Subject: Floor cleaning robots for school buildings

We buy for 300 municipal schools. Caretakers no longer have the hours to scrub the corridors and halls, so we plan a four-year framework tender for about 1,000 sets a year. A set is a robot that sweeps, scrubs and dries smooth indoor floors, and a station where it charges, refills and empties itself.

On open floor it should clean at least 1,200 m² an hour and run four hours on a charge. It must carry at least 12 litres of clean water, and take a whole fill back up as dirty water. It has to turn round in a corridor 1.2 m wide.

Robot and station together must fit under a worktop in the cleaners' rooms: 900 mm deep, 650 mm wide and 800 mm high. There we have a 220 V socket, a cold-water tap and a drain.

The empty robot may weigh 80 kg at most. It must drive up our 1 in 12 ramps. If the battery is flat, one person must be able to pull it up such a ramp with no more than 200 N. Pupils lean on things: a hand pressing down with 200 N anywhere along the rear edge must do no damage while it is parked.

There are people and open stairs about. It must stop for both, from full speed and on a wet floor, and comply with IEC 63327.

Caretakers must be able to clear the scrubbing brushes and the debris without tools. Other wearing parts may need a hand key. Bids are compared on price and on repair by our own workshops, so we prefer standard parts that can be reordered. We aim at no more than 9,000 euros a set.

**Design reasoning**

**What the brief asks in numbers**

The worst moving case is an 80 kg robot with both tanks full, about 110 kg. On a 1 in 12 ramp that needs 110 x 9.81 / 12 = 90 N, plus about 32 N of rolling drag at 3 %: 122 N. A parked robot must bear 200 N at its rear edge, and its handle 200 N.

**Cleaning in one pass**

1. *Two rollers, not discs.* Discs scrub, but they leave the grit. Two counter-rotating rollers, 116 mm across and 420 mm long, scrub and throw debris into a bin. At 0.9 m/s they cover 0.42 x 0.9 x 3,600 = 1,361 m²/h.

2. *Meshing tufts.* Rollers side by side would need centres over 116 mm apart. The deck would then run into the drive wheels, whose front lies only 10 mm behind it. Instead the rollers carry tuft rings 14 mm wide at 30 mm pitch, which run in each other's 16 mm gaps. The centres come down to 81 mm.

3. *One motor for both.* The deck rests on the floor with about 6.5 kg. At a friction of 0.4 the rollers need 64 x 0.4 x 0.058 = 1.5 N m together. A 120 W gear motor and a 16:24 toothed belt give 3.4 N m at 260 rpm. Two 54-tooth gears of module 1.5 reverse the front roller; their pitch diameter is the 81 mm between centres.

4. *Drive on the right, service on the left.* Belt and gears shift the rollers 18 mm to the left. A side brush at the front right sweeps the strip that they miss there. Behind a magnetic door on the left, two thumb screws free the end plate, and the two meshing rollers pull straight out together. The front one's tufts bend past the opening's edge by about 4 mm. The bin pulls out by its grip.

5. *The squeegee runs last,* behind the drive wheels, so it also wipes their tracks. It is 520 mm wide and trails on a pivot that swings 10° each way. Eight notches in the front blade let air and water in together.

**Turning and ramps**

6. *Two driven wheels and a front castor.* A steered wheel would add a steering motor and its gear. Two hub motors do both jobs. Turning about the axle's middle, the farthest point is the side brush: 431 + 57 = 488 mm, a circle of 976 mm.

7. *Direct drive.* The ramp asks 122 x 0.065 / 2 = 4.0 N m of each wheel, and the motors are rated at 5 N m. Spring-applied brakes of 12 N m hold without power; the ramp needs 2.9 N m. A hand release allows towing.

8. *Handle.* It is stainless tube, 18 x 1.5 mm. With 200 N in the middle of its 358 mm span, the stress is at most 17,900 / 296 = 60 MPa.

**Lifting two tools that must also float**

9. Deck and squeegee each hang on two parallel links, 80 mm long, and drop 27 and 41 mm. A single hinged arm would tilt them as the brushes and blades wear. Slotted rod eyes give 4 mm of float each way, so weight sets the floor pressure.

10. Self-locking 400 N actuators hold the tools up without current. A hand's 200 N and the squeegee's weight make about 230 N, too much for a 200 N type. A hand in the middle of the raised squeegee acts 109 mm behind the actuator's lower pin. Over links 36 mm apart that gives about 200 x 109 / 36 = 610 N, shared by two pins. At the squeegee's end the hand twists the pivot with 53 N m, half of it to each side. That would bend the carriage's 3 mm sheet to 26,500 / 67.5 = 393 MPa, above the steel's 235. A second plate, 4 mm thick, is therefore welded under it round the pivot. Even if the two merely lay together, the stress would be about 180 MPa. Thicker sheet throughout would foul the actuator's eye.

**Water above, battery below**

11. The tanks stand on the upper shelf, so the dirty one drains by gravity into the station's trough. Tanks under the battery would need a pump on board. They hold 14 and 15 litres. A bulkhead between them carries lid and handle.

12. The blower pulls up to 16 kPa. The dirty tank therefore has 5 mm walls with upright grooves, and the vacuum presses its lid on.

13. The battery holds 25.6 V x 52 Ah = 1,331 Wh. At an average of 310 W that is 4.3 hours. It slides out to the right.

**Docking under a worktop**

14. The robot reverses in. The station's foot stands back, so the raised squeegee fits under its face. The docked pair is 765 mm long, 575 mm wide and 700 mm high. The remaining 135 mm of depth takes plug and hoses.

**Stairs and people**

15. Lidars and depth cameras look ahead, and the front skirt is a bumper with two switches. The drop sensors tilt 78° from the vertical and see the floor 74 x tan 78° + 39 = 387 mm ahead of the castor. From 1 m/s a wet stop is estimated at 300 mm of braking and 50 mm of reaction, which would leave only 37 mm. The wheel driver therefore holds full speed to 0.9 m/s: 300 x 0.9² + 50 x 0.9 = 288 mm. Sensors that look straight down would see the edge too late.

16. The stop button cuts the 24 V drives' supply, so the brakes fall in. The computer stays on.

**Making 1,000 sets a year**

The price aim rules out press dies and a frame of our own castings.

- Frame, brackets and station: laser-cut, bent steel. Holes cut in the blank locate the parts, which a welded tube frame would need a jig for. Flanges need bend reliefs.
- Covers: injection-moulded PC-ABS, mostly 3 mm thick. Four years' volume carries the moulds. Thermoformed sheet would need trimming, and glued-on bosses. Mouldings need draft and even walls.
- Tanks: rotomoulded HDPE, with generous corner radii. Blow moulds cost more.
- Deck hood: one aluminium extrusion, 438 mm long, with both arches, the bin's ledge and the water gallery in its section.
- Shafts, posts and housings: turned from bar. The drive plate's two holes for the bearing housings are bored in one set-up, because they set the gears' centres.
- Blades: die-cut rubber.
- Bought: hub motors, castor, actuators, 6001 bearings, belt, brushes, battery, sensors, drivers, pumps and blower.

**Leads and hoses**

Boards and most leads sit in the front bay; pump, blower and most hoses sit behind the battery. The roller motor's lead has a loop that pays out as the deck drops. The squeegee's hose stretches.

**Assembly**

1. Fit posts, axle beam and wheels to the chassis.
2. Build the deck on the bench and hang it; add the nose with its castor, then the squeegee.
3. Fit skirts, waist and tray.
4. Add battery walls, boards, drivers, pump, blower and actuators, then the shelf.
5. Lower in clean tank, bulkhead and dirty tank; screw the tanks from the empty battery bay.
6. Fit panels, side shells, top, handle, lid and screen.
7. Slide in the battery and put on the doors.
8. Build the station: floor plate, charge head, fill spout and trough go on the welded cabinet, then the back plate with charger, valve and pump.

For service, thumb screws free the squeegee carrier; its blades then need a hexagon key.

**Check against the brief**

The changes asked for below are not yet in the model that follows, and every one of them holds up its release.

- 1,200 m²/h: to be tested, with overlap and turns. Straight runs give 1,361 at 0.9 m/s, which leaves 12 % for both; 0.8 m/s would give 1,210, with almost nothing left for them. An overlap of 50 mm alone would use up the 12 %; if the test falls short, the rollers must be longer.
- Sweeping, scrubbing and drying: to be tested on smooth floors.
- Four hours: 4.3 by calculation with a new battery; to be tested. They allow 1,331 / 4 = 333 W, so the average of 310 W must first be added up load by load. Ageing soon takes this reserve; for four hours in later years the battery must be larger. At 0.3 L/min a fill lasts 47 minutes, so it returns for water in between.
- Water: met, 14 litres clean and 15 dirty.
- 1.2 m corridor: met, 0.98 m.
- Worktop space: met, 765 x 575 x 700 mm.
- 80 kg: met by estimate, 70 kg; to be weighed.
- Ramp: met by calculation with the tools raised, 4.0 of 5 N m. Towing: not met safely, though the pull is only about 122 N. If the battery goes flat while cleaning, the tools stay down and add about (64 + 29) x 0.4 = 37 N; to be tested. With its brakes released, a robot let go on the ramp rolls away, so the hand release must work only while it is held at the handle; that adds a cable to each brake. The grip, and the cables' way past the handle's hinge, have to be worked out.
- 200 N at the rear edge: not met. The actuator holds about 230 of its 400 N, and the carriage's doubled plate bears the twist in plain bending, without the peak beside the pivot's sleeve. But the carriage's sides and the links pass on the same twist. They must be worked out for the 53 N m, and the whole lift then tested.
- Stopping for people and stairs: not met for stairs at the sides and rear; the rest to be tested. No drop sensor looks to the side or rear, so the robot must not reverse or turn on the spot near stairs. Drop sensors must be added at both sides and the rear, and reversing and turning kept slow enough to stop within their view. Their places, with a clear view past side brush, skirt and squeegee, have to be worked out. Ahead, the estimated stop from 0.9 m/s leaves 387 - 288 = 99 mm. If the measured wet stop leaves no clear reserve, full speed must come down further; that would cost some of the 1,361 m²/h. Glossy floors may return no echo at this flat angle, which counts as a drop and stops the robot needlessly. The sensors must be tried on the schools' floors, wet and dry; if they fail there, they must look down more steeply, at a lower full speed. The bumper gives only 6 mm, far less than the stopping distance, so it is the last guard.
- IEC 63327: not met yet, as it also covers falls down stairs. Once the drop sensors are added, the reliability of all safety functions has to be assessed, and the robot tested.
- Socket and drain: met by charger and drain pump, which takes 18 L/min against the drain valve's 13.
- Tap: the inlet valve serves it, but the fill hose enters the tank below the water, and only a check valve guards the supply. A backflow preventer isn't in the model yet and must be added.
- Clearing without tools: met for rollers and bin. The bin holds only about 0.9 litres and needs frequent emptying.
- Own repair: met for rollers, side brush and blades, with hand keys at most. Bearings and belt are standard parts, but no door gives access to the drive, so changing them takes much more dismantling. A skirt door on the right has to be worked out.
- 9,000 euros: not costed; parts, moulds and assembly have to be priced. Bent sheet, bought hub motors and one link design used four times serve it.

design.py (build123d, millimetres) builds the pieces and their assembly, and ends with product, the parts list, where each made piece names the folder of its shop programs. Its other words: bodies: what moves as one, the first standing still; joins: how the copies of a body hold; joints: a tree, each at 0 in the pose drawn; loose: taken away before the rest moves; stops: copies that meet at the end of a range; loops: pins that close a linkage; couples: gears, screws, belts and cables; rolls: how it runs on the floor; cables: drawn only; order: each copy with the way it comes from, and how far; show: about six seconds of the product at work; along: threaded on before the wire is fixed; bends: pressed aside as the other moves; in_place: wound, tied or threaded where it sits; carries: the load of its use; yearly: how many are made in a year; spec: the ratings, loads, sizes and flows of such a product; drives: what moves each axis; tools: tool points with their payload. Part 1 of 5:

FILE: design.py
"""T1 floor cleaning robot, docked at its workstation.

x runs rearward from the skirt's nose, y to the robot's right, z up from the floor.
Frame and covers have that origin; pieces that repeat have their own.
"""
import functools
import math

from build123d import *


X, Y, Z = Vector(1, 0, 0), Vector(0, 1, 0), Vector(0, 0, 1)
SIDES = (-1, 1)  # left, right
CUT, KEEP = Mode.SUBTRACT, Mode.INTERSECT
FAR = 900  # beyond every piece


def tan(degrees):
    return math.tan(math.radians(degrees))


def polar(radius, degrees):
    return radius * math.cos(math.radians(degrees)), radius * math.sin(math.radians(degrees))


# ---- Skin
HEIGHT = 700
WALL = 3  # of the large mouldings
INSIDE_R = {3: 1.5, 2.5: 1.2, 2: 1, 1.5: 0.7}  # a moulding's wall, and the radius of its inside corners
SEAM = 0.5
SHUT_OFF_DRAFT = 3.5  # of an opening's edge that runs along the mould's pull
FRONT_BOW, REAR_BOW = 833, 1500  # radii of front and back, from above
BODY_HEM, BODY_Z, BODY_CHAMFER = 221, 228, 4
BODY_FRONT, BODY_REAR, BODY_HALF, BODY_CORNER = 20, 546, 250, 120
FRONT_LEAN, REAR_LEAN, SIDE_LEAN = 9, 4, 5
TOP_Z, REAR_TOP_Z, TOP_STEP_X = 670, 664, 291
PANEL_HALF = 100
TRIM_X, TRIM_Z, TRIM_RISE, TRIM_H, TRIM_PROUD = 66, 508, 0.2, 7, 1.5
SKIRT_HEM, SKIRT_KNEE, SKIRT_TOP, SKIRT_CHAMFER = 74, 186, 192, 4
SKIRT_REAR, SKIRT_HALF, SKIRT_CORNER, SKIRT_SEAM_X = 553, 267, 110, 384
NOSE_LEAN, SKIRT_LEAN, TAIL_LEAN = 8, 6, 4
ARCH = [(418, 84), (426, 107), (440, 128), (470, 150), (510, 164), (560, 168)]  # over the wheel and squeegee
SKIRT_DOOR_X, SKIRT_DOOR_TOP = (112, 380), 166
WAIST_FRONT, WAIST_REAR, WAIST_HALF, WAIST_CORNER, WAIST_SCREW_Z = 83, 510, 219, 18, 206
WAIST_MOUTH_HALF = (210, 216.5)  # below and above
WAIST_LIGHTS_X, WAIST_LIGHT_Z, WAIST_LIGHT = (143, 448), 215.5, (82, 11, 5)
BATTERY_DOOR_X, BATTERY_DOOR_TOP = (195, 380), 390
ROUND_CAP_X, ROUND_CAP_Z, ROUND_CAP_D, ROUND_CAP_H = 310, 437, 80, 6
SONAR_Z, SONAR_ANGLES, SONAR_SUNK, SONAR_PITCH, SONAR_D = 256, (43, 46), 5, 23, 16
POD_X, POD_HALF, POD_CHIN, POD_BACK = 34, 38, 582, 112
SMILE_Z, SMILE_R, SMILE_W, SMILE_ARC, POD_BOARD_LOW, POD_BOARD_BACK = 622, 29, 5, 130, 18, 10
CAMERA_X, CAMERA_W, CAMERAS = 69, 94, ((507, 18), (473, 24))  # height over the floor, window height
CAMERA_RECESS = (104, 446, 521)  # width, bottom, top
LIDAR_X, LIDAR_D, LIDAR_Z = 81, 67, 640
WELL_FRONT, WELL_REAR, WELL_HALF, WELL_CORNER = 121, 500, 198, 106  # the top's well
FRONT_DECK_Z, REAR_DECK_Z, SCOOP_END = 646, 634, (441, 459)
STOP_X, STOP_HOUSING, STOP_FLOOR_Z, STOP_HEAD_D = 524, (539, 45), 648, 19
STOP_TROUGH = (22, 68)  # room for a finger on each side of the button
CORNER_SCREW_Z, CORNER_SCREW_ANGLE, CORNER_EAR = 575, 14, (92, 140, 22)  # the ear: from y, to y, height
RECESS_HALF, RECESS_DEPTH, RECESS_TOP = 88, 20, 578  # in the back
CHARGE_Z, FILL_Z, DRAIN_Z, DRAIN_Y, HOSE_Y, HOSE_D = 480, 410, 328, -12, 62, 24
HOSE_CLIPS_Z, HOSE_CAP_Z, HOSE_OUT = (262, 473), (523, 566), 15.5
DOCK_CAMERA_Z, FUNNEL_D, COUPLING_SCREW_Y = 540, 36, 25

# ---- Lid, handle, screen
LID_PIVOT, LID_FRONT, LID_FLOOR_Z, LID_WALL, LID_LUG_R, LID_OPEN = (279, 660), 295, 640, 2.5, 7, 134
HANDLE_PIVOT, HANDLE_FRONT, HANDLE_HALF, HANDLE_D, HANDLE_WALL, HANDLE_BEND, HANDLE_TAIL, HANDLE_OPEN = (247, 659), 150, 179, 18, 1.5, 76, 8, 149
SCREEN_PANEL, SCREEN = (162, 274, 164, 669), (218, 100, 165)  # front, rear, half width, top; middle, length, width
FILLER, LID_MAGNETS, LID_RIB_PITCH = (212, -122), [(481.5, -60), (481.5, 60)], 36
GASKET, GASKET_W, GASKET_SEAT, LID_BEAD = 9.4, 8, 3.5, 6  # fitted height, width, how far outside the tank's mouth; height of its stop
LID_NOTCH, TURRET = (400, 432, 177, 650), (52, 657.5)  # for a finger: front, rear, inner side, top; over the float cage: diameter, top
WELL_GAP, WELL_COLLAR, WELL_GASKET = 14, (2, 4), (6, 4)  # round the tank's mouth: the well's opening; its collar's and its gasket's width and height
GASKET_Z = LID_FLOOR_Z - 3  # the lid's floor steps down over the tank
EAR_Y = 189  # inside of the ears that carry lid and handle

# ---- Frame
PLATE_T, SHEET_T = 3, 2
CHASSIS_Z, CHASSIS = 171, (45, 505, 244)  # underside; front, rear, half width
NOSE_Z, TRAY_Z, SHELF_Z = 108, 221, 391  # undersides
TRAY, SHELF, RIM_H = (42, 512, 240), (67, 498, 220), 23
CHASSIS_TOP, TRAY_TOP, SHELF_TOP = CHASSIS_Z + PLATE_T, TRAY_Z + PLATE_T, SHELF_Z + PLATE_T
POST_D, POST_THREAD = 16, 13
SIDE_POSTS = [(197, -207), (389, -207), (162, 207), (389, 207), (418, 207)]
POSTS = [*SIDE_POSTS, (104, -49), (104, 49)]
NOSE_POSTS = [(56, -72), (56, 72), (82, -140), (82, 140)]
FRONT_MOUNTS = [(x, s * y) for x, y in ((125, 150), (350, 185)) for s in SIDES]
REAR_MOUNTS = [(x, s * 172) for x in (394, 474) for s in SIDES]
SKIRT_MOUNT_D, BLOWER_MOUNT_D, MOUNT_H = 10, 15, 15
SKIRT_HOLE, PEG_HOLE, PEG_SLOT = 5.2, 4.3, 2  # they take up the mouldings' shrinkage; a side shell's rear peg has so much more room along x
BAY_X, BAY_HALF, BAY_FLANGE = 287, 87, 22  # battery bay, between its walls
BAY_WALL_HALF, BAY_SCREWS_Y = 195, (-170, 0, 170)
PEG_Z, LEFT_SCREW_Z, EAR_SCREW_Z, REAR_SCREW_Z, FRONT_SCREW = 238, 358, 378, 406, (76, 412)
SIDE_PEGS_X, SIDE_SCREWS_X, PANEL_SCREW_Y, REAR_PEGS_Y = (172, 402), (214, 360), 75, (-70, 25)
SKIRT_TABS = [(150, 24, 147), (245, 28, 146), (371, 28, 81)]  # on the chassis, for the skirt door: x, width, lower end
SKIRT_MAGNETS, SKIRT_PEGS = [(150, 154), (371, 154), (371, 89)], [(245, 154), (371, 121)]
DOOR_MAGNETS, DOOR_PEGS, HEM_MAGNETS = [(245, 377), (330, 377)], [(268, 378), (306, 378)], [(225, 245), (349, 245)]  # the hem's ones hold on the battery's steel case
DOOR_PEG_HOLE = 5.4
COLUMN_X, COLUMN_HALF, COLUMN_TOE, COLUMN_SHOULDER = 98, 64, 68, 600
BULKHEAD_X, BULKHEAD_HALF, BULKHEAD_PITCH, BULKHEAD_WING = 285, 182, 56, (216, 565, 312, 348)  # its wings: outside, top, front and rear of the foot

# ---- Wheels
AXLE_X, WHEEL_D, WHEEL_W, TRACK, PLATE_UNDER = 432, 130, 42, 356, 1.5
AXLE_Z = WHEEL_D / 2 + PLATE_UNDER  # on the station's floor plate
AXLE_D, AXLE_FLAT, AXLE_OUT = 16, 6, 45
BEAM_T, BEAM_W, BEAM_HALF, BEAM_FLANGE = 4, 64, 150, 36
CLAMP, CLAMP_Y, CLAMP_PITCH, CLAMP_TOP = (50, 25, 20), 127, 32, AXLE_FLAT - 0.3
CASTOR_X, CASTOR_TRAIL, CASTOR_D, CASTOR_W = 53, 22, 75, 55
BRUSH_X, BRUSH_Y, BRUSH_R, BRUSH_TUFTS = 64, 224, 57, 10
BRUSH_MOTOR_Y, BRUSH_MOTOR_H, BRUSH_TOP = 198, 33, 58  # its last gear stage reaches out under the skirt's hem
DROP_TIP, DROP_Y, DROP_TILT, DROP_L, DROP_SEAT = (36, 74), 92, 78, 46, 22  # they see the floor 387 ahead of the castor
BUMPER_SWITCH, BUMPER_ANGLE, BUMPER_TRAVEL = (76, 209), 45, (6, 4)  # one in each front corner; the skirt's travel along and across
SCANNER_X = 113

# ---- Lifts
LINK_L, LINK_GAP, LINK_HALF, LINK_WEB, LINK_WEB_W, BRACKET_HALF = 80, 36, 50, 14, 36, 45.5
PIVOT_D, PIVOT_HOLE, BUSH_D, HANGER_REACH, HANGER_TONGUE = 8, 6.2, 10, 22, 60
DECK_PIN, DECK_LINK_ANGLE, DECK_DROP, DECK_ROD = (205.5, 162), 3, 27, (166, 164)
SQUEEGEE_PIN, SQUEEGEE_LINK_ANGLE, SQUEEGEE_DROP, SQUEEGEE_ROD = (470, 143), 15, 41, (492, 167)
DECK_HANGER = (DECK_PIN[0] + polar(LINK_L, DECK_LINK_ANGLE)[0], DECK_PIN[1] + polar(LINK_L, DECK_LINK_ANGLE)[1])
SQUEEGEE_HANGER = (SQUEEGEE_PIN[0] - polar(LINK_L, SQUEEGEE_LINK_ANGLE)[0], SQUEEGEE_PIN[1] - polar(LINK_L, SQUEEGEE_LINK_ANGLE)[1])
ACTUATOR_SHUT, ACTUATOR_EYE, FLOAT = 208, 19.6, 4  # deck and squeegee follow the floor by FLOAT, up and down
ACTUATOR_Y = BRACKET_HALF - PLATE_T - 10
DECK_TOP, SQUEEGEE_TOP = (DECK_ROD[0], DECK_ROD[1] + ACTUATOR_SHUT), (455, DECK_ROD[1] + ACTUATOR_SHUT)

# ---- Roller deck
ROLLERS_X, ROLLER_Z, ROLLER_D, ROLLER_L, ROLLER_LEFT, END_DISC_D = (165, 246), 85, 116, 420, -228, 82
CORE_D, CUP_DEPTH, RING_W, RING_PITCH, DRIVE_HEX = 44, 6, 14, 30, 16
HOOD_R, HOOD_T, HOOD_Y, HOOD_REAR, KEEL_Z, HOOD_LIP_Z = 59.5, 3, (-229, 209), 356.5, 140, 103
HOOD_PORTS, ROOF_Z, KEEL_THREAD = [(105, 110), (205.5, 134), (290, 145.6)], 141, 8
GALLERY_ANGLE, GALLERY_D, DRIP_D, DRIP_PITCH, FEED_Y = 133, 6.8, 1.5, 50, -68
BIN_X, BIN_Z, BIN_TOP, BIN_SILL, BIN_GRIP = (306, 353), 70, 137, 3, 21  # it is lifted over the sill by its grip
BIN_RAIL_Z, BIN_LEDGE_X, END_PLATE_X = 130, 320, 118
DRIVE_Y = HOOD_Y[1] + PLATE_T  # outside of the drive plate
SHAFT_D, SHAFT_FLAT, GEAR_FLATS, BEARING = 12, 5, 8, (12, 28, 8)  # 6001
INNER_RING_D = 17.1
BEARING_SEAT = BEARING[1] - 0.01  # M7, for both bearings and the seal
SEAL = (15, 28, 5)  # rotary shaft seal
HOUSING_D, HOUSING_L, HOUSING_PCD, HOUSING_LIP = 52, 14, 44, 25
HOUSING_NOSE, HOUSING_SPIGOT, SPIGOT_PLAY = (34, 8), 32, 0.06  # the nose runs in the roller's end, and the spigot sets the gears' centres
STUB, STUB_FLANGE = (11.94, 20), (18, 0.8)  # diameters and lengths
MODULE, GEAR_TEETH, GEAR_W, GEAR_HUB, GEAR_HEX, BACKLASH = 1.5, 54, 8, 10.5, 22, 0.6  # the backlash lets wet nylon swell
BELT_PITCH, BELT_TEETH, BELT_W, PULLEY_TEETH, PULLEY_L = 5, 57, 9, (16, 24), 21  # HTD 5M
BELT_CENTRES, BELT_ANGLE, BELT_SET = 92.28, 114.5, 1.5  # the motor slides by BELT_SET each way
PULLEY_Y = DRIVE_Y + 1
GEAR_Y = PULLEY_Y + PULLEY_L
MOTOR = (ROLLERS_X[1] + polar(BELT_CENTRES, BELT_ANGLE)[0], ROLLER_Z + polar(BELT_CENTRES, BELT_ANGLE)[1])
MOTOR_D, MOTOR_L, MOTOR_PCD = 56, 140, 47
COVER_EARS = [(146, 138), (266, 138)]

# ---- Squeegee
BLADE_X, BLADE_HALF, BLADE_TIP, CARRIER_TIP = 601, 260, 437, 473
BLADE_KNEE, BLADE_SWEEP, BLADE_RADII = 90, 12, (75, 700)
BLADE_Z, CARRIER_Z, BLADE_T, CARRIER_W, BLADE_SCREW_Z = (41, 96), (62, 106), 3, 29, 86
REAR_STRAP_T, FRONT_STRAP_T, TIP_R, STRAP_CORNER = 4, 1.5, 14, 6
NOTCH, NOTCH_PITCH = (6, 8), 36  # in the front blade
SWING_X, SWING, TONGUE_Z, CARRIAGE_Z, SLEEVE_D = 494, 10, 122, 130, 16
CARRIAGE_PLATE = (464, 500, 37)  # front, rear, half width; of the axle beam's sheet
BOX_X, BOX_HALF, BOX_TOP, BOX_SCREW = (511, 596), 101, 152, (575, 130)
NOZZLE, NOZZLE_D, NOZZLE_Z, NOZZLE_GAP = (581.5, -72), 22, 129, 10  # its mouth stands NOZZLE_GAP over the floor at work
CARRIER_KNOBS, BOX_LIP = [(583, -30), (583, 30)], 11

# ---- Tanks, water and air
TANK_Z, TANK_HALF, TANK_EDGE, TANK_RIB_EDGE, TANK_DRAFT = 400, 211, 10, 8, 1.2
CLEAN_TANK, DIRTY_TANK = (106, 281, 634, 90, 20, 4), (289, 488, 628, 20, 80, 5)  # front, rear, top, front and rear corners, wall; 14 and 15 litres
TANK_MOUTH, TANK_RIB, TANK_RIB_PITCH, TANK_RIB_Z = (320, 460, 160, 55), (16, 11), 70, (438, 590)  # the dirty tank's ribs: radius, depth
CLEAN_FEET, DIRTY_FEET = [(x, s * 110) for x in (240, 145) for s in SIDES], [(x, s * 150) for x in (335, 440) for s in SIDES]
OUTLET, INLET, DRAIN = (264, -150), (236, -150), (455, DRAIN_Y)
OVERFLOW, OVERFLOW_Z, BARB = (244, -182), (165, 624), (4.6, 3)  # barbs for 4 x 6 tube: outside, bore
CLEAN_GAUGE, DIRTY_GAUGE, FULL_Z = (240, 150), (325, 112), 612
SUCTION_PIPE, AIR_PIPE, PIPE_D, PIPE_WALL, PIPE_L = (425, NOZZLE[1]), (434, 108), 28, 2, 264
SUCTION_TOP, AIR_TOP = 616, 636  # the air pipe ends in a turret of the lid, well over a full tank
CUFF = (PIPE_D - 0.8, PIPE_D + 2, 12)  # of rubber, on the standpipes: free bore, outside, length
BLOWER_D, BLOWER_Z, MUFFLER, EXHAUST = 110, (TRAY_TOP + MOUNT_H, 360), (482, 138), (26, 32, 163)  # its hose: bore, outside, lower end
BLOWER_MOUNTS = [(AIR_PIPE[0] + polar(60, a)[0], AIR_PIPE[1] + polar(60, a)[1]) for a in (100, 340, 250)]
PUMP, FEED_VALVE, HOSE_RISER_X, VALVE_PORT_Z, VALVE_PORT_ANGLE, SPOUT_X = (440, -150), (490, -110), 484, 372, 40, 536

# ---- Electrics
BATTERY = (172, (-130, 215), 139)  # width, ends, height
BOARD, BOARD_T, BOARD_CORNER, BOARD_HOLES, STANDOFF_H = (130, 100), 1.6, 2, (120, 90), 8
POWER_BOARD, CONTROL_BOARD = (-120, 322), (125, 322)  # y, z of their middles
POWER_PLUGS = {"battery": (54, -24), "charge": (54, -2), "stop": (54, 22), "computer": (0, 43), "wheels": (-54, -30), "rollers": (-54, -10), "blower": (-54, 10), "control": (-54, 30)}
CONTROL_PLUGS = {"nose": (-36, -42), "lights": (0, -42), "sonars": (36, -42), "loads": (-40, 42), "gauges": (-14, 42), "lifts": (16, 42), "power": (50, 20), "bus": (50, -10)}
LIGHT_BOARD, PIN_PITCH = (56, 7, 1), 2.5  # JST XH plugs
LEAD_PORTS = [(383, 91), (100, -100), (100, 100)]  # in the chassis: for the right hub motor, and for the nose
COMPUTER, WHEEL_DRIVER, ROLLER_DRIVER, SPEAKER = (74, 0), (128, -118), (130, 120), (146, -18)

# ---- Station
STATION = [(765, 562), (551, 562), (579, 164), (630, 122), (630, 0)]  # its face, from the top down
STATION_RADII, STATION_HALF, STATION_T = (20, 30, 25), 286, 1.5
BACK_X, RAIL, RAIL_Z, EARTH_STUDS = 759.5, (20, 24), (10, 550), [(-220, 150), (-274, 160)]  # the back plate is set in
FLOOR_PLATE, FLOOR_RISE = (252, 440, 275), 2  # front, where it starts to rise, half width; degrees
CHARGE_HEAD, FILL_SPOUT = (520, 90, 60), (525, 60, 30)  # front, width, height
TROUGH_X, TROUGH_HALF, TROUGH_RIM, TROUGH_DEEP = (524, 650), 42, 315, 79
NICHE_HALF, NICHE_HIGH, TROUGH_FLARE = 90, 30, 16  # the trough widens into the face, and its walls are higher inside
INLET_CUT = (27.5, 32)  # for an IEC 60320 C14 inlet with fuse
CONTACT_Y, STRIP_Z, STRIP = 20, 194, (540, 24, 2)
GROMMETS = {"Chassis": (20, PLATE_T), "Tray": (40, PLATE_T), "Station": (18, STATION_T)}  # hole and sheet
CHARGER, STATION_CONTROLLER, STATION_VALVE, STATION_PUMP, MAINS_INLET = (-130, 420), (-150, 230), (170, 400), (120, 130), (-220, 90)  # y, z


# ================================================================ Shapes that the pieces share

def block(x0, x1, y0, y1, z0, z1):
    return Solid.make_box(abs(x1 - x0), abs(y1 - y0), abs(z1 - z0), Plane((min(x0, x1), min(y0, y1), min(z0, z1))))


def rod(d, start, way, length, end_d=None):
    """A cylinder, or a cone that ends at end_d."""
    plane = Plane(origin=start, z_dir=way)
    return Solid.make_cone(d / 2, end_d / 2, length, plane) if end_d else Solid.make_cylinder(d / 2, length, plane)


def along(point, way, x_dir=None):
    """A place whose z points that way."""
    return Location(Plane(origin=point, z_dir=way, x_dir=x_dir))


def side_view(y=0):
    """The x-z plane at y; its normal points left."""
    return Plane.XZ.offset(-y)


def across(points, y0=-FAR, y1=FAR):
    """A polygon of (x, z) points, drawn out along y."""
    return Solid.extrude(Face(Wire.make_polygon([(x, y0, z) for x, z in points])), (0, y1 - y0, 0))


def lofted(*sections, ruled=True):
    return Solid.make_loft([s.faces()[0].outer_wire() for s in sections], ruled)


def creases(shape, hollow):
    """The edges where two faces meet at a steep angle: in a hollow corner, or else on a ridge."""
    sides = {}
    for face in shape.faces():
        for edge in face.edges():
            sides.setdefault(edge, []).append(face.normal_at(edge @ 0.5))
    return ShapeList(edge for edge, (a, *others) in sides.items() for b in others if a.get_angle(b) > 40 and (a.cross(b).dot(edge % 0.5) < 0) == hollow)


def rounded(plane, width, height, radius):
    with BuildSketch(plane) as outline:
        RectangleRounded(width, height, radius)
    return outline.sketch


def tapered(plane, width, height, radius, length, draft):
    """A rounded block that grows by the draft from the plane on."""
    grow = length * tan(draft)
    return lofted(rounded(plane, width, height, radius), rounded(plane.offset(length), width + 2 * grow, height + 2 * grow, radius + grow))


def plan(z, front, rear, half, front_r, rear_r, inset=0):
    """An outline from above, with its own corner radius at each end."""
    with BuildSketch(Plane.XY.offset(z)) as outline:
        with Locations(((front + rear) / 2, 0)):
            Rectangle(rear - front - 2 * inset, 2 * (half - inset))
        fillet(outline.vertices().group_by(Axis.X)[0], front_r - inset)
        fillet(outline.vertices().group_by(Axis.X)[-1], rear_r - inset)
    return outline.sketch


def bowed_plan(z, front, rear, half, corner, inset=0):
    """An outline from above with bowed front and back."""
    front, rear, half, nose, tail = front + inset, rear - inset, half - inset, FRONT_BOW - inset, REAR_BOW - inset
    x0, x1 = front + nose - math.sqrt(nose ** 2 - half ** 2), rear - tail + math.sqrt(tail ** 2 - half ** 2)
    with BuildSketch(Plane.XY.offset(z)) as outline:
        with BuildLine():
            ThreePointArc((x0, half), (front, 0), (x0, -half))
            Line((x0, -half), (x1, -half))
            ThreePointArc((x1, -half), (rear, 0), (x1, half))
            Line((x1, half), (x0, half))
        make_face()
        fillet(outline.vertices(), corner - inset)
    return outline.sketch


def path(points, radii, offset=0):
    """Lines through the points with rounded corners, moved to their left by offset."""
    points = [Vector(p) for p in points]
    ways = [(b - a).normalized() for a, b in zip(points, points[1:])]
    edges, last = [], points[0] + Z.cross(ways[0]) * offset
    for corner, before, after, radius in zip(points[1:], ways, ways[1:], radii):
        reach, turn = radius * tan(before.get_angle(after) / 2), math.copysign(1, before.cross(after).Z)
        centre = corner - before * reach + Z.cross(before) * radius * turn
        start, end = corner - before * reach + Z.cross(before) * offset, corner + after * reach + Z.cross(after) * offset
        middle = centre + (corner - centre).normalized() * (radius - turn * offset)
        edges += [Edge.make_line(last, start), Edge.make_three_point_arc(start, middle, end)]
        last = end
    return [*edges, Edge.make_line(last, points[-1] + Z.cross(ways[-1]) * offset)]


def band(points, radii, near, far):
    """The strip between two offsets of a path: the section of a bent sheet."""
    a, b = path(points, radii, near), path(points, radii, far)
    face = Face(Wire([*a, Edge.make_line(a[-1] @ 1, b[-1] @ 1), *b[::-1], Edge.make_line(b[0] @ 0, a[0] @ 0)]))
    return face if face.normal_at().Z > 0 else -face


def fold(corner, width, out, up, t, height, relief=True):
    """Bends a flange on the sheet in work, at an inside radius of t, with reliefs.

    corner: the middle of the flange's outside corner; out: the way the sheet runs to it; up: the way it is bent."""
    plane = Plane(origin=corner, x_dir=out, z_dir=Vector(out).cross(Vector(up)))
    if relief:
        gap = [block(-2 * t, 6, 0, t, -width / 2 - t, width / 2 + t), *(block(-3 * t, 0, 0, t, s * width / 2, s * (width / 2 + t)) for s in SIDES)]
        add([plane * g for g in gap], mode=CUT)
    add(plane.offset(-width / 2) * Solid.extrude(band([(-2 * t - 0.5, 0), (0, 0), (0, height)], [2 * t], 0, t), (0, 0, width)))


def cheek(y0, y1, corners):
    """A flat side between y0 and y1, from (x, z) corners; a third number rounds a corner."""
    with BuildSketch(side_view(y0)) as outline:
        Polygon(*(c[:2] for c in corners), align=None)
        for corner in (c for c in corners if len(c) > 2):
            fillet(outline.vertices().sort_by_distance((*corner[:2], 0))[0], corner[2])
    return Solid.extrude(outline.sketch.face(), (0, y1 - y0, 0))


def ports(spots, z):
    """Cuts openings through a level sheet: (x, y, diameter) or (x, y, length, width)."""
    with BuildSketch(Plane.XY.offset(z - 1)) as openings:
        for x, y, *size in spots:
            with Locations((x, y)):
                Circle(size[0] / 2) if len(size) == 1 else RectangleRounded(*size, 5)
    add([Solid.extrude(face, (0, 0, 8)) for face in openings.sketch.faces()], mode=CUT)


def turned(profile):
    """A solid about z, from (radius, z) points."""
    return Solid.revolve(Face(Wire.make_polygon([(r, 0, z) for r, z in profile])), 360, Axis.Z)


def pipe(points, radius, d, bore):
    with BuildPart() as tube:
        with BuildLine() as line:
            FilletPolyline(*points, radius=radius)
        with BuildSketch(Plane(origin=points[0], z_dir=Vector(points[1]) - Vector(points[0]))):
            Circle(d / 2)
            Circle(bore / 2, mode=CUT)
        sweep(path=line.wire())
    return tube.part


def body_front(z):
    return BODY_FRONT + (z - BODY_Z) * tan(FRONT_LEAN)


def body_rear(z):
    return BODY_REAR - (z - BODY_Z) * tan(REAR_LEAN)


def body_half(z):
    return BODY_HALF - (z - BODY_Z) * tan(SIDE_LEAN)


def skirt_half(z):
    return SKIRT_HALF - (z - SKIRT_HEM) * tan(SKIRT_LEAN)


def on_back(y, z, out=0):
    """A place on the floor of the recess in the back; its z points outward, its x to the right."""
    normal = Vector(polar(1, REAR_LEAN)[0], 0, polar(1, REAR_LEAN)[1])
    return along(Vector(body_rear(z) - RECESS_DEPTH, y, z) + normal * out, normal, Y)


def station_face(z):
    (x0, z0), (x1, z1) = STATION[1:3]
    return x0 + (x1 - x0) * (z0 - z) / (z0 - z1)


def on_station(y, z, out=0):
    """A place on the station's leaning face; its z points at the robot."""
    normal = Vector(-1, 0, station_face(1) - station_face(0)).normalized()
    return along(Vector(station_face(z), y, z) + normal * out, normal, -Y)


def sonar_place(side, end, sunk=0):
    """The middle of a corner sensor's seat, at the front (0) or rear (1); its z points outward."""
    y = body_half(SONAR_Z) - BODY_CORNER
    bow, way = ((FRONT_BOW, -1), (REAR_BOW, 1))[end]
    x = (body_front, body_rear)[end](SONAR_Z) - way * (bow - math.sqrt((bow - BODY_CORNER) ** 2 - y ** 2))
    sideways, lengthways = polar(1, SONAR_ANGLES[end])
    normal = Vector(way * lengthways, side * sideways, 0)
    return along(Vector(x, side * y, SONAR_Z) + normal * (BODY_CORNER - SONAR_SUNK - sunk), normal, Z.cross(normal))


def corner_place(side):
    """Where a side shell is screwed to the rear panel; its z points outward."""
    y, (back, out) = body_half(CORNER_SCREW_Z) - BODY_CORNER, polar(1, CORNER_SCREW_ANGLE)
    x = body_rear(CORNER_SCREW_Z) - REAR_BOW + math.sqrt((REAR_BOW - BODY_CORNER) ** 2 - y ** 2)
    return along((x + back * BODY_CORNER, side * (y + out * BODY_CORNER), CORNER_SCREW_Z), (back, side * out, back * tan(REAR_LEAN) + out * tan(SIDE_LEAN)))


def drop_place(y, back=0):
    """A place on a drop sensor's axis, behind its lens; its z points away from the floor."""
    up, rearward = polar(1, DROP_TILT)
    return along((DROP_TIP[0] + rearward * back, y, DROP_TIP[1] + up * back), (rearward, 0, up), Y)


def switch_place(side):
    """A bumper switch's place on the chassis; its x points away from the skirt."""
    return Pos(BUMPER_SWITCH[0], side * BUMPER_SWITCH[1], CHASSIS_TOP) * Rot(0, 0, -side * BUMPER_ANGLE)


def blade_line(tip):
    """Corners and radii of the rear blade's back, seen from above; the squeegee's inside lies to its left."""
    half = [(tip, BLADE_HALF), (BLADE_X - (BLADE_HALF - BLADE_KNEE) * tan(BLADE_SWEEP), BLADE_HALF), (BLADE_X, BLADE_KNEE)]
    return [(x, -y) for x, y in half] + half[::-1], [*BLADE_RADII, *BLADE_RADII[::-1]]


def front_line(short=0):
    """The same for the carrier's front, which turns out at both tips to meet the rear blade; the front blade lies to its left."""
    back, ends = BLADE_T + CARRIER_W, BLADE_HALF - BLADE_T - short
    (_, (knee, _), (crown, _), *_), _ = blade_line(CARRIER_TIP)
    half = [(CARRIER_TIP, ends), (CARRIER_TIP, BLADE_HALF - back), (knee - back * tan((90 - BLADE_SWEEP) / 2), BLADE_HALF - back), (crown - back, BLADE_KNEE - back * tan(BLADE_SWEEP / 2))]
    radii = [TIP_R, *(r - back for r in BLADE_RADII)]
    return [(x, -y) for x, y in half] + half[::-1], radii + radii[::-1]


def blade_flats(offset):
    """The middle of each of the carrier's five flats, and the way inward from it."""
    flats = path(*blade_line(CARRIER_TIP + TIP_R), offset)[::2]
    return [(flat @ 0.5 + Z * BLADE_SCREW_Z, Z.cross(flat % 0.5)) for flat in flats]


# ================================================================ Screws
# Machine screws carry a nylon locking patch, and the pivots' ones are of class A4-80.
# name: size, then the middle of each head's seat and the way that the head faces

def at_z(points, z, way):
    return [(Vector(x, y, z), way) for x, y in points]


def at_y(points, y, way):
    return [(Vector(x, y, z), way) for x, z in points]


def on_place(place, points, z, way=1):
    return [((place * Pos(x, y, z)).position, Plane(place).z_dir * way) for x, y in points]


def pair(x, y, dx=0, dy=0):
    return [(x - dx, y - dy), (x + dx, y + dy)]


def ring(centre, diameter, count, first):
    return [(centre[0] + polar(diameter / 2, a)[0], centre[1] + polar(diameter / 2, a)[1]) for a in (first + k * 360 / count for k in range(count))]


def pivots(pin):
    return [(Vector(pin[0], s * (BRACKET_HALF + 8), pin[1] + dz), Y * s) for dz in (0, LINK_GAP) for s in SIDES]


def on_wall(board, out=0):
    """A board's place on the front battery wall; its z points forward."""
    return along((BAY_X - BAY_HALF - STANDOFF_H - out, *board), -X, -Y)


def on_back_plate(y, z):
    return along((BACK_X, y, z), -X, -Y)


BOARD_CORNERS = [(sx * BOARD_HOLES[0] / 2, sy * BOARD_HOLES[1] / 2) for sx in SIDES for sy in SIDES]
BRUSH_HOLES = [(sx * x, y) for x, y in ((13, 6), (15, -35)) for sx in SIDES]
EYE_SEAT_Y = BRACKET_HALF - PLATE_T - 20
FRONT_FACE = BLADE_T + CARRIER_W + BLADE_T + FRONT_STRAP_T
DECK_TAB_X, SQUEEGEE_TAB_X = DECK_HANGER[0] + HANGER_REACH, SQUEEGEE_HANGER[0] - HANGER_REACH
SCREWS = {
    "Post screw": ("ISO7380 M6x12", at_z(POSTS, CHASSIS_Z, -Z)),
    "Tray screw": ("ISO7380 M6x12", at_z(POSTS, TRAY_TOP, Z)),
    "Nose plate screw": ("ISO7380 M6x12", at_z(NOSE_POSTS, NOSE_Z, -Z)),
    "Nose post screw": ("ISO7380 M6x12", at_z(NOSE_POSTS, CHASSIS_TOP, Z)),
    "Beam screw": ("ISO7380 M6x12", at_z([p for s in SIDES for p in pair(AXLE_X, s * 173, 17)], CHASSIS_TOP, Z)),
    "Axle screw": ("ISO4762 M8x20", at_z([p for s in SIDES for p in pair(AXLE_X, s * CLAMP_Y, CLAMP_PITCH / 2)], AXLE_Z + AXLE_FLAT + BEAM_T, Z)),
    "Castor screw": ("ISO7380 M6x10", at_z([p for s in SIDES for p in pair(CASTOR_X, s * 42, 20)], NOSE_Z - 3, -Z)),
    "Brush motor screw": ("ISO7380 M4x8", at_z([(BRUSH_X + x, BRUSH_MOTOR_Y + y) for x, y in BRUSH_HOLES], NOSE_Z + PLATE_T, Z)),
    "Side brush screw": ("ISO7380 M4x10", at_z([(BRUSH_X, BRUSH_Y)], BRUSH_TOP - 18, -Z)),
    "Bumper switch screw": ("ISO4762 M3x14", [seat for s in SIDES for seat in on_place(switch_place(s), pair(0, 0, 0, 11), 10)]),
    "Sensor bracket screw": ("ISO7380 M4x6", at_z([p for s in SIDES for p in pair(DROP_TIP[0] - 4, s * DROP_Y, 0, 8)], NOSE_Z + PLATE_T, Z)),
    "Scanner screw": ("ISO7380 M3x8", at_z(pair(SCANNER_X, 0, 20, 20), CHASSIS_Z, -Z)),
    "Front skirt screw": ("ISO7380 M4x6", at_z(FRONT_MOUNTS, SKIRT_TOP, Z)),
    "Rear skirt screw": ("ISO7380 M4x6", at_z(REAR_MOUNTS, SKIRT_TOP, Z)),
    "Waist screw": ("ISO7380 M4x8", [(Vector(x, math.copysign(WAIST_HALF - 0.34, y), WAIST_SCREW_Z), Y * math.copysign(1, y)) for x, y in SIDE_POSTS]),
    "Deck hanger screw": ("ISO7380 M5x8", [(Vector(DECK_TAB_X - PLATE_T, s * 22, DECK_HANGER[1] + LINK_GAP / 2), -X) for s in SIDES]),
    "Squeegee hanger screw": ("ISO7380 M5x8", [(Vector(SQUEEGEE_TAB_X + PLATE_T, s * 22, SQUEEGEE_HANGER[1] + LINK_GAP / 2), X) for s in SIDES]),
    "Deck link pivot": ("shoulder screw 8 x 8, M6", pivots(DECK_HANGER)),
    "Tower pivot": ("shoulder screw 8 x 8, M6", pivots(DECK_PIN)),
    "Squeegee link pivot": ("shoulder screw 8 x 8, M6", pivots(SQUEEGEE_HANGER)),
    "Carriage pivot": ("shoulder screw 8 x 8, M6", pivots(SQUEEGEE_PIN)),
    "Actuator pivot": ("shoulder screw 8 x 20, M6", at_y([DECK_TOP, SQUEEGEE_TOP], EYE_SEAT_Y, -Y)),
    "Deck rod pivot": ("shoulder screw 8 x 20, M6", at_y([DECK_ROD], EYE_SEAT_Y, -Y)),
    "Squeegee rod pivot": ("shoulder screw 8 x 20, M6", at_y([SQUEEGEE_ROD], EYE_SEAT_Y, -Y)),
    "Actuator bracket screw": ("ISO7380 M5x8", at_z([p for x, _ in (DECK_TOP, SQUEEGEE_TOP) for p in pair(x, BRACKET_HALF + 15, 9)], SHELF_TOP, Z)),
    "Tower screw": ("ISO7380 M5x10", at_z(pair(DECK_PIN[0], 0, 0, 32), KEEL_Z + PLATE_T, Z)),
    "Drive plate screw": ("ISO7380 M5x12", at_y(HOOD_PORTS, DRIVE_Y, Y)),
    "End plate knob": ("high knurled thumb screw M5 x 12", at_y(HOOD_PORTS[1:], HOOD_Y[0] - PLATE_T, -Y)),
    "Stub screw": ("ISO7380 M5x10", at_y([(x, ROLLER_Z) for x in ROLLERS_X], HOOD_Y[0] - PLATE_T, -Y)),
    "Housing screw": ("ISO7380 M4x8", at_y([p for x in ROLLERS_X for p in ring((x, ROLLER_Z), HOUSING_PCD, 3, 90)], DRIVE_Y, Y)),
    "Roller motor screw": ("ISO7380 M4x8", at_y(ring(MOTOR, MOTOR_PCD, 3, BELT_ANGLE + 180), DRIVE_Y, Y)),
    "Gear screw": ("ISO7380 M5x10", at_y([(x, ROLLER_Z) for x in ROLLERS_X], GEAR_Y + GEAR_HUB, Y)),
    "Gear cover screw": ("ISO7380 M3x6", at_y(COVER_EARS, DRIVE_Y + 3, Y)),
    "Blade screw": ("ISO4762 M4x40", blade_flats(FRONT_FACE)),
    "Carrier screw": ("high knurled thumb screw M5 x 10", at_z(CARRIER_KNOBS, CARRIER_Z[1] + PLATE_T, Z)),
    "Squeegee box screw": ("ISO7380 M4x8", [(Vector(BOX_SCREW[0], s * (BOX_HALF + PLATE_T), BOX_SCREW[1]), Y * s) for s in SIDES]),
    "Swing pivot": ("shoulder screw 8 x 30, M6", at_z([(SWING_X, 0)], BOX_TOP, Z)),
    "Wall screw": ("ISO7380 M4x8", at_z([(BAY_X + s * (BAY_HALF + 14), y) for s in SIDES for y in BAY_SCREWS_Y], TRAY_TOP + SHEET_T, Z)),
    "Shelf screw": ("ISO7380 M4x8", at_z([(BAY_X + s * (BAY_HALF - 12), y) for s in SIDES for y in BAY_SCREWS_Y], SHELF_TOP, Z)),
    "Board screw": ("ISO7380 M3x6", [s for board in (POWER_BOARD, CONTROL_BOARD) for s in on_place(on_wall(board), BOARD_CORNERS, BOARD_T)]),
    "Unit screw": ("ISO7380 M4x8", at_z([*pair(*COMPUTER, 0, 62), *pair(*WHEEL_DRIVER, 0, 58), *pair(*ROLLER_DRIVER, 0, 46), *pair(*PUMP, 28, 0), *pair(*FEED_VALVE, 0, 19), *pair(BAY_X, BATTERY[1][0] - 14, 34)], TRAY_TOP + 2, Z)),
    "Battery knob": ("knurled thumb screw M4 x 10, low", at_z([(BAY_X, BATTERY[1][1] + 14)], TRAY_TOP + 5, Z)),
    "Blower screw": ("ISO7380 M4x6", at_z(BLOWER_MOUNTS, BLOWER_Z[0] + 3, Z)),
    "Drain valve screw": ("ISO7380 M4x8", at_z(pair(*DRAIN, 22), SHELF_TOP, Z)),
    "Column screw": ("ISO7380 M4x8", at_z([p for s in SIDES for p in pair(COLUMN_X - 16, s * 38, 6)], SHELF_TOP + SHEET_T, Z)),
    "Camera screw": ("ISO7380 M3x6", [(Vector(COLUMN_X + SHEET_T, s * 22, z), X) for z, _ in CAMERAS for s in SIDES]),
    "Lidar screw": ("ISO7380 M3x6", at_z(pair(LIDAR_X - 10, 0, 0, 22), LIDAR_Z - SHEET_T, -Z)),
    "Side shell screw": ("ISO7380 M4x10", at_y([(x, LEFT_SCREW_Z) for x in SIDE_SCREWS_X], PLATE_T - SHELF[2], Y)),  # in line with the empty battery bay
    "Door ear screw": ("ISO7380 M4x8", at_y([(x, EAR_SCREW_Z) for x in SIDE_SCREWS_X], SHELF[2] + WALL, Y)),  # behind the battery door
    "Corner screw": ("ISO7380 M4x10", [seat for s in SIDES for seat in on_place(corner_place(s), [(0, 0)], 0)]),
    "Front panel screw": ("ISO7380 M4x8", [seat for s in SIDES for seat in at_y([FRONT_SCREW], s * (COLUMN_HALF + 2.4), Y * s)]),
    "Rear panel screw": ("ISO7380 M4x8", [(Vector(SHELF[1] + WALL, s * PANEL_SCREW_Y, REAR_SCREW_Z), X) for s in SIDES]),
    "Contact plate screw": ("ISO7380 M4x8", on_place(on_back(0, CHARGE_Z), pair(0, 0, 30), -WALL, -1)),
    "Coupling screw": ("ISO7380 M4x8", on_place(on_back(0, FILL_Z), pair(0, 0, COUPLING_SCREW_Y), 0)),
    "Hose clip screw": ("ISO7380 M4x6", [s for z in HOSE_CLIPS_Z for s in on_place(on_back(HOSE_Y, z), [(0, 0)], -WALL, -1)]),
    "Tank screw": ("ISO7380 M5x8", at_z(CLEAN_FEET[:2] + DIRTY_FEET[:2], SHELF_Z, -Z)),
    "Bulkhead screw": ("ISO7380 M4x8", at_z([(BULKHEAD_X + 15, k * BULKHEAD_PITCH) for k in range(-3, 4)] + pair(BULKHEAD_WING[3] - 14, 0, 0, BULKHEAD_WING[0] - 15), SHELF_TOP + PLATE_T, Z)),
    "Top shell screw": ("ISO7380 M4x8", at_z(pair(262, 0, 0, 60), FRONT_DECK_Z, Z)),
    "Screen panel screw": ("ISO7380 M4x12", at_z(pair(258, 0, 0, 140), FRONT_DECK_Z + 2.5, Z)),
    "Handle pivot": ("shoulder screw 8 x 20, M6", [(Vector(HANDLE_PIVOT[0], s * (EAR_Y - 20), HANDLE_PIVOT[1]), -Y * s) for s in SIDES]),
    "Lid pivot": ("shoulder screw 8 x 6, M6", [(Vector(LID_PIVOT[0], s * (EAR_Y - 6), LID_PIVOT[1]), -Y * s) for s in SIDES]),
    "Floor plate screw": ("TAPPING 4.2x9.5", [(Vector(STATION[-1][0] - STATION_T, y, 22), -X) for y in (-220, 0, 220)]),
    "Back plate screw": ("TAPPING 4.2x9.5", [(Vector(BACK_X + STATION_T, s * (STATION_HALF - 12), z), X) for s in SIDES for z in (40, 280, 520)]),
    "Charge head screw": ("TAPPING 4.2x13", on_place(on_station(0, CHARGE_Z + 2), pair(0, 0, 31), -STATION_T, -1)),
    "Fill spout screw": ("TAPPING 4.2x13", on_place(on_station(0, FILL_Z + 2), pair(0, 0, 16), -STATION_T, -1)),
    "Trough screw": ("TAPPING 4.2x9.5", on_place(on_station(0, TROUGH_RIM), pair(0, -11, NICHE_HALF + 11), 2.5)),
    "Station unit screw": ("ISO7380 M4x6", [s for unit, dx in ((CHARGER, 90), (STATION_CONTROLLER, 50), (STATION_VALVE, 25), (STATION_PUMP, 35)) for s in on_place(on_back_plate(*unit), pair(0, 0, dx), -STATION_T, -1)]),
}
CLEARANCE = {3: 3.4, 4: 4.5, 4.2: 4.7, 5: 5.5, 6: 6.6, 8: 9}
PILOT = 3.3  # for a tapping screw of 4.2
INSERT = (5, 8)  # heat-set, M4: outside, length
BUTTON_HEADS = {3: (5.7, 1.65, 2), 4: (7.6, 2.2, 2.5), 5: (9.5, 2.75, 3), 6: (10.5, 3.3, 4)}  # diameter, height, key
OTHER_HEADS = {("ISO4762", 3): (5.5, 3, 2.5), ("ISO4762", 4): (7, 4, 3), ("ISO4762", 8): (13, 8, 6), ("shoulder", 6): (13, 4, 4),
               ("TAPPING", 4.2): (8, 3.4, 0), ("knurled", 4): (16, 3.5, 0), ("high", 5): (20, 11.5, 0)}
SHOULDER_THREAD = 8
PITCHES = {3: 0.5, 4: 0.7, 5: 0.8, 6: 1, 8: 1.25, 16: 1}


def thread_of(size):
    """A screw's thread diameter, and its length under the head."""
    words = size.replace(",", "").replace("x", " ").split()
    numbers = [float(w.lstrip("M")) for w in words if w.lstrip("M").replace(".", "").isdigit()]
    return (numbers[2], numbers[1] + SHOULDER_THREAD) if size.startswith("shoulder") else tuple(numbers[:2])


def holes(*names, tapped=False, clinched=False, d=None, past=2.5):
    """Cuts the holes of these screws in the piece in work: clear, tapped, for a self-clinching nut, or of diameter d."""
    cutters = []
    for name in names:
        size, seats = SCREWS[name]
        major, length = thread_of(size)
        bore = CLINCH[major][0] if clinched else d or ((PILOT if size.startswith("TAPPING") else major) if tapped else CLEARANCE[major])
        cutters += [rod(bore, point + way * 0.6, -way, length + past + 0.6) for point, way in seats]
    add(cutters, mode=CUT)


CLINCH = {4: (5.4, 7.9, 2), 5: (6.4, 8.7, 2), 6: (8.7, 11, 4)}  # hole, body, height
CLINCHED = {  # screw: how far behind its seat the nut stands, and the sheets that hold the nuts, half and half if two
    "Beam screw": (PLATE_T + BEAM_T, "Axle beam-1"), "Castor screw": (3 + PLATE_T, "Nose plate-1"),
    "Deck hanger screw": (2 * PLATE_T, "Chassis-1"), "Squeegee hanger screw": (2 * PLATE_T, "Chassis-1"),
    "Actuator bracket screw": (2 * PLATE_T, "Actuator bracket-1", "Actuator bracket-2"), "Squeegee box screw": (PLATE_T + SHEET_T, "Squeegee box-1"),
    "Wall screw": (SHEET_T + PLATE_T, "Tray-1"), "Unit screw": (2 + PLATE_T, "Tray-1"), "Battery knob": (5 + PLATE_T, "Tray-1"),
    "Door ear screw": (WALL + PLATE_T, "Shelf-1"), "Front panel screw": (2.4 + SHEET_T, "Column-1"),
    "Shelf screw": (PLATE_T + SHEET_T, "Battery wall-1", "Battery wall-2"),
    "Column screw": (SHEET_T + PLATE_T, "Shelf-1"), "Bulkhead screw": (2 * PLATE_T, "Shelf-1"), "Rear panel screw": (WALL + PLATE_T, "Shelf-1"),
    "Top shell screw": (WALL + PLATE_T, "Bulkhead-1"), "Screen panel screw": (2.5 + WALL + PLATE_T, "Bulkhead-1"),
}
WELDED = {  # pivot: the sheets that its square nuts are projection welded to, before coating
    "Deck link pivot": ["Hanger-1"], "Tower pivot": ["Deck tower-1"], "Deck rod pivot": ["Deck tower-1"],
    "Squeegee link pivot": ["Hanger-2"], "Carriage pivot": ["Carriage-1"], "Squeegee rod pivot": ["Carriage-1"], "Swing pivot": ["Squeegee bracket-1"],
    "Actuator pivot": ["Actuator bracket-1", "Actuator bracket-2"], "Handle pivot": ["Bulkhead-1"], "Lid pivot": ["Bulkhead-1"],
}
WELD_NUT = (10, 5)  # DIN 928 M6: width, height


def list_nuts():
    """Piece: the screw, sheet, seat and way of each copy."""
    found = {}
    for name, (size, seats) in SCREWS.items():
        d, length = thread_of(size)
        if name in CLINCHED or name in WELDED:
            deep, *sheets = CLINCHED.get(name) or (length - SHOULDER_THREAD + PLATE_T, *WELDED[name])
            copies = [(name, sheets[k * len(sheets) // len(seats)], point - way * deep, -way) for k, (point, way) in enumerate(seats)]
            found.setdefault(f"Clinch nut M{d:g}" if name in CLINCHED else "Pivot nut", []).extend(copies)
    return found


NUTS = list_nuts()


def nuts(piece):
    return [along(point, way) * (make_weld_nut() if piece == "Pivot nut" else make_clinch_nut(int(piece[-1]))) for _, _, point, way in NUTS[piece]]


@functools.cache
def make_clinch_nut(d):
    hole, body, high = CLINCH[d]
    with BuildPart() as nut:
        add(turned([(d / 2, -0.9), (hole / 2, -0.9), (hole / 2, 0), (body / 2, 0), (body / 2, high), (d / 2, high)]))
    return nut.part


@functools.cache
def make_weld_nut():
    width, high = WELD_NUT
    with BuildPart() as nut:
        with BuildSketch():
            RectangleRounded(width, width, 1)
            Circle(3, mode=CUT)
        extrude(amount=high)
    return nut.part


@functools.cache
def make_nut(d=16, across_flats=24, high=8):
    with BuildPart() as nut:
        with BuildSketch():
            RegularPolygon(across_flats / 2, 6, major_radius=False, rotation=0 if d > 8 else 30)
            Circle(d / 2, mode=CUT)
        extrude(amount=high)
    return nut.part


def thread(d, start, end, male=False):
    return {"male": male, "d": d, "pitch": PITCHES[d], "from": list(Vector(start)), "to": list(Vector(end))}


def tapped_holes(name, depth, skip=0, which=slice(None)):
    """The threads that these screws find in a bought piece, past what they clamp."""
    size, seats = SCREWS[name]
    return [thread(thread_of(size)[0], point - way * skip, point - way * (skip + depth)) for point, way in seats[which]]


def screws(name):
    size, seats = SCREWS[name]
    return [along(point, way) * make_screw(size) for point, way in seats]

@functools.cache
def make_screw(size):
    d, length = thread_of(size)
    with BuildPart() as screw:
        if size.startswith("ISO7380"):
            head, high, key = BUTTON_HEADS[d]
            with BuildSketch(Plane.XZ):
                with BuildLine():
                    Polyline((key * 0.7, high), (0, high), (0, 0), (head / 2, 0), (head / 2, high * 0.15))
                    RadiusArc((head / 2, high * 0.15), (key * 0.7, high), -head * 0.55)
                make_face()
            revolve(axis=Axis.Z)
        else:
            head, high, key = OTHER_HEADS[size.split()[0], d]
            add(rod(head, (0, 0, 0), Z, high))
            chamfer(screw.edges().group_by(Axis.Z)[-1], 1.3 if size.startswith("TAPPING") else 0.4)
        if size.startswith("high"):
            add(sleeve(2 * d, head, 0, high - 4), mode=CUT)  # DIN 464
        add(rod(d, (0, 0, 0), -Z, length))
        if size.startswith("shoulder"):
            add(rod(PIVOT_D - 0.04, (0, 0, 0), -Z, length - SHOULDER_THREAD))
        if key:
            with BuildSketch(Plane.XY.offset(high)):
                RegularPolygon(key / 2, 6, major_radius=False)
            extrude(amount=-high * 0.6, mode=CUT)
        elif size.startswith("TAPPING"):
            add([block(-2.1, 2.1, -0.4, 0.4, 1.4, high), block(-0.4, 0.4, -2.1, 2.1, 1.4, high)], mode=CUT)  # cross recess
        else:
            with PolarLocations(head / 2 + 0.3, 18):
                Cylinder(1, 3 * high, mode=CUT)  # knurl
    return screw.part


# ================================================================ Skin: the outer shapes, or the same set in by a wall

def body_plan(z, inset=0):
    return bowed_plan(z, body_front(z), body_rear(z), body_half(z), BODY_CORNER, inset)


@functools.cache
def body_skin(inset=0):
    chamfer_run = BODY_CHAMFER * (1 + inset / (BODY_Z - BODY_HEM))
    return lofted(body_plan(BODY_HEM - inset, inset + chamfer_run), body_plan(BODY_Z, inset), body_plan(TOP_Z + 10, inset))


def trim_side(offset, way):
    """All that lies above (1) or below (-1) the trim line, moved up by offset."""
    z0, z1 = (TRIM_Z + offset + (x - TRIM_X) * TRIM_RISE for x in (0, FAR))
    return across([(0, z0), (FAR, z1), (FAR, z1 + way * FAR), (0, z0 + way * FAR)])


@functools.cache
def skirt_skin(inset=0):
    def outline(z, more=0):
        return bowed_plan(z, (z - SKIRT_HEM) * tan(NOSE_LEAN), SKIRT_REAR - (z - SKIRT_HEM) * tan(TAIL_LEAN), skirt_half(z), SKIRT_CORNER, inset + more)
    return lofted(outline(SKIRT_HEM - inset), outline(SKIRT_KNEE - inset / 3), outline(SKIRT_TOP - inset, SKIRT_CHAMFER * (1 - inset / 9)))


@functools.cache
def side_skin(side, inset=0):
    """The body with the two sunken sensor seats of that side."""
    with BuildPart() as skin:
        add(body_skin(inset))
        for end in (0, 1):
            seat = sonar_place(side, end, inset)
            middle = sonar_place(side, end).position
            pocket = tapered(Plane(origin=middle - Y * side * 32, x_dir=X, z_dir=Y * side), 35 + 2 * inset, 26 + 2 * inset, 9 + inset, 80, 2)
            add(pocket & (seat * block(-60, 60, -60, 60, 0, 60)), mode=CUT)
    return skin.part


def door_opening(x, top, hem, y0, y1, grow=0):
    """A door's outline drawn out along y: round at its top corners, open below, its sides drafted."""
    with BuildPart() as opening:
        with BuildSketch(side_view(y0)) as outline:
            Polygon((x[0] - grow - 1, hem - 10), (x[1] + grow + 1, hem - 10), (x[1] + grow, top + grow), (x[0] - grow, top + grow), align=None)
            fillet(outline.vertices().group_by(Axis.Y)[-1], 7 + grow)
        extrude(amount=abs(y1 - y0), dir=(0, y1 - y0, 0))
    return opening.part


def bosses(name, length=18):
    """Screw bosses that reach in from a wall to the frame's rim."""
    return [rod(10, point - way * PLATE_T, -way, length, 10.6) for point, way in SCREWS[name][1]]


def insert_holes(name, depth):
    """Their cored holes, for heat-set inserts M4."""
    return [rod(INSERT[0], point - way * (PLATE_T - 0.1), -way, depth) for point, way in SCREWS[name][1]]


def pegs(seats):
    """Locating pegs: a post that seats on the tray's rim, and a pin through it."""
    return [solid for point, way in seats for solid in (rod(5.4, point, -way, 24, 5.9), rod(3.8, point + way * 5, -way, 6, 4))]


SIDE_PEGS = [(Vector(x, s * TRAY[2], PEG_Z), -Y * s) for s in SIDES for x in SIDE_PEGS_X]
FRONT_PEGS = [(Vector(TRAY[0], s * PANEL_SCREW_Y, PEG_Z), X) for s in SIDES]
REAR_PEGS = [(Vector(TRAY[1], y, PEG_Z), -X) for y in REAR_PEGS_Y]


def drilled(moulding, bores):
    """bores: diameter, start, way and depth of each hole that is drilled after moulding."""
    with BuildPart() as piece:
        add(moulding)
        add([rod(d, start - way, way, depth + 2) for d, start, way, depth in bores], mode=CUT)
    return piece.part


def screw_bores(name, depth, d=None, skip=0):
    size, seats = SCREWS[name]
    return [(d or CLEARANCE[thread_of(size)[0]], point - way * skip, -way, depth) for point, way in seats]


def door_ears(y0, y1, top=BATTERY_DOOR_TOP + SEAM):
    """The right shell's two ears, as seen through its door."""
    return [block(x - 9, x + 9, y0, y1, EAR_SCREW_Z - 9, top) for x in SIDE_SCREWS_X]


def side_shell_moulding(side):
    with BuildPart() as room:
        add(side_skin(side, WALL))
        add(bosses("Side shell screw", 17) + pegs(SIDE_PEGS), mode=CUT)
    with BuildPart() as shell:
        add(side_skin(side))
        add(room.part, mode=CUT)
        add(block(0, FAR, side * (PANEL_HALF + SEAM), side * FAR, 0, FAR), mode=KEEP)
        add(trim_side(-TRIM_H / 2, 1), mode=CUT)
        if side < 0:
            add(insert_holes("Side shell screw", 14), mode=CUT)
        else:
            add(door_opening(BATTERY_DOOR_X, BATTERY_DOOR_TOP, BODY_HEM, 200, 260, SEAM), mode=CUT)
            add(rod(ROUND_CAP_D - 16, (ROUND_CAP_X, 200, ROUND_CAP_Z), Y, 60), mode=CUT)
            ears = door_ears(SHELF[2], body_half(BATTERY_DOOR_TOP) - WALL / 2, BATTERY_DOOR_TOP + SEAM + 2.4)
            add([ear - front for ear, front in zip(ears, door_ears(SHELF[2] + WALL, FAR))])
            holes("Door ear screw")
    return shell.part


def shell_bores(side):
    """For the ultrasonic sensors and the corner screw."""
    seats, corner = [Plane(sonar_place(side, end)) for end in (0, 1)], Plane(corner_place(side))
    return [*((SONAR_D, seat.origin + seat.x_dir * s * SONAR_PITCH / 2, -seat.z_dir, WALL) for seat in seats for s in SIDES), (CLEARANCE[4], corner.origin, -corner.z_dir, WALL)]


def make_left_shell():
    return drilled(side_shell_moulding(-1), shell_bores(-1))


def make_right_shell():
    return drilled(side_shell_moulding(1), shell_bores(1))


def door(skin, half, opening, magnets, pins):
    """A piece of the skin, with a cup behind it for each magnet, and two pegs that carry it. Each is given by its seat on the steel."""
    out = Y * math.copysign(1, pins[0].Y)

    def reach(seat):
        return half(seat.Z) - abs(seat.Y) - WALL

    with BuildPart() as room:
        add(skin(WALL))
        add([rod(14, seat, out, reach(seat) + 1.5, 15) for seat in magnets], mode=CUT)
        fillet([edge for edge in creases(room, False) if min((edge.center() - seat).length for seat in magnets) < 40], INSIDE_R[WALL])
        add([rod(DOOR_PEG_HOLE - 0.7, seat - out * 6, out, reach(seat) + 7, DOOR_PEG_HOLE - 0.1) for seat in pins], mode=CUT)
    with BuildPart() as panel:
        add(skin(0))
        add(room.part, mode=CUT)
        add(opening, mode=KEEP)
        add([rod(d, seat, out, *more) for seat in magnets for d, *more in ((10.1, 3), (8.6, reach(seat) - 0.3, 8))], mode=CUT)
    return panel.part


def seats_at(points, y):
    return [Vector(x, y, z) for x, z in points]


SKIRT_SEATS, DOOR_SEATS = seats_at(SKIRT_MAGNETS, -CHASSIS[2]), seats_at(DOOR_MAGNETS, SHELF[2]) + seats_at(HEM_MAGNETS, BATTERY[1][1])


def make_battery_door():
    return door(body_skin, body_half, door_opening(BATTERY_DOOR_X, BATTERY_DOOR_TOP, BODY_HEM, 200, 260), DOOR_SEATS, seats_at(DOOR_PEGS, SHELF[2]))


def make_skirt_door():
    return door(skirt_skin, skirt_half, door_opening(SKIRT_DOOR_X, SKIRT_DOOR_TOP, SKIRT_HEM, -230, -280), SKIRT_SEATS, seats_at(SKIRT_PEGS, -CHASSIS[2]))


def make_round_cap():
    r = ROUND_CAP_D / 2
    with BuildPart() as cap:
        with BuildSketch(Plane.XZ):
            under = ROUND_CAP_H - 2.5
            Polygon((0, ROUND_CAP_H), (r - 6, ROUND_CAP_H), (r, 1.5), (r, 0), (r - 3, 0), (r - 7.5, under), (r - 9, under), (r - 9.1, -3), (r - 10.6, -3), (r - 10.8, under), (0, under), align=None)
        revolve(axis=Axis.Z)
    return cap.part


def trim(side):
    with BuildPart() as strip:
        add(lofted(body_plan(480, -TRIM_PROUD), body_plan(620, -TRIM_PROUD)))
        add(body_skin(WALL - 0.5), mode=CUT)
        add([trim_side(TRIM_H / 2, 1), trim_side(-TRIM_H / 2, -1)], mode=CUT)
        add([block(0, FAR, side * SEAM / 2, -side * FAR, 0, FAR), block(0, 200, 0, side * (PANEL_HALF + SEAM), 0, FAR)], mode=CUT)
    return strip.part


def make_left_trim():
    return trim(-1)


def make_right_trim():
    return trim(1)


def pod_section(x, half, chin):
    with BuildSketch(Plane.YZ.offset(x)) as section:
        with BuildLine():
            Polyline((half, chin + half), (half, HEIGHT), (-half, HEIGHT), (-half, chin + half))
            ThreePointArc((-half, chin + half), (0, chin), (half, chin + half))
        make_face()
    return section.sketch
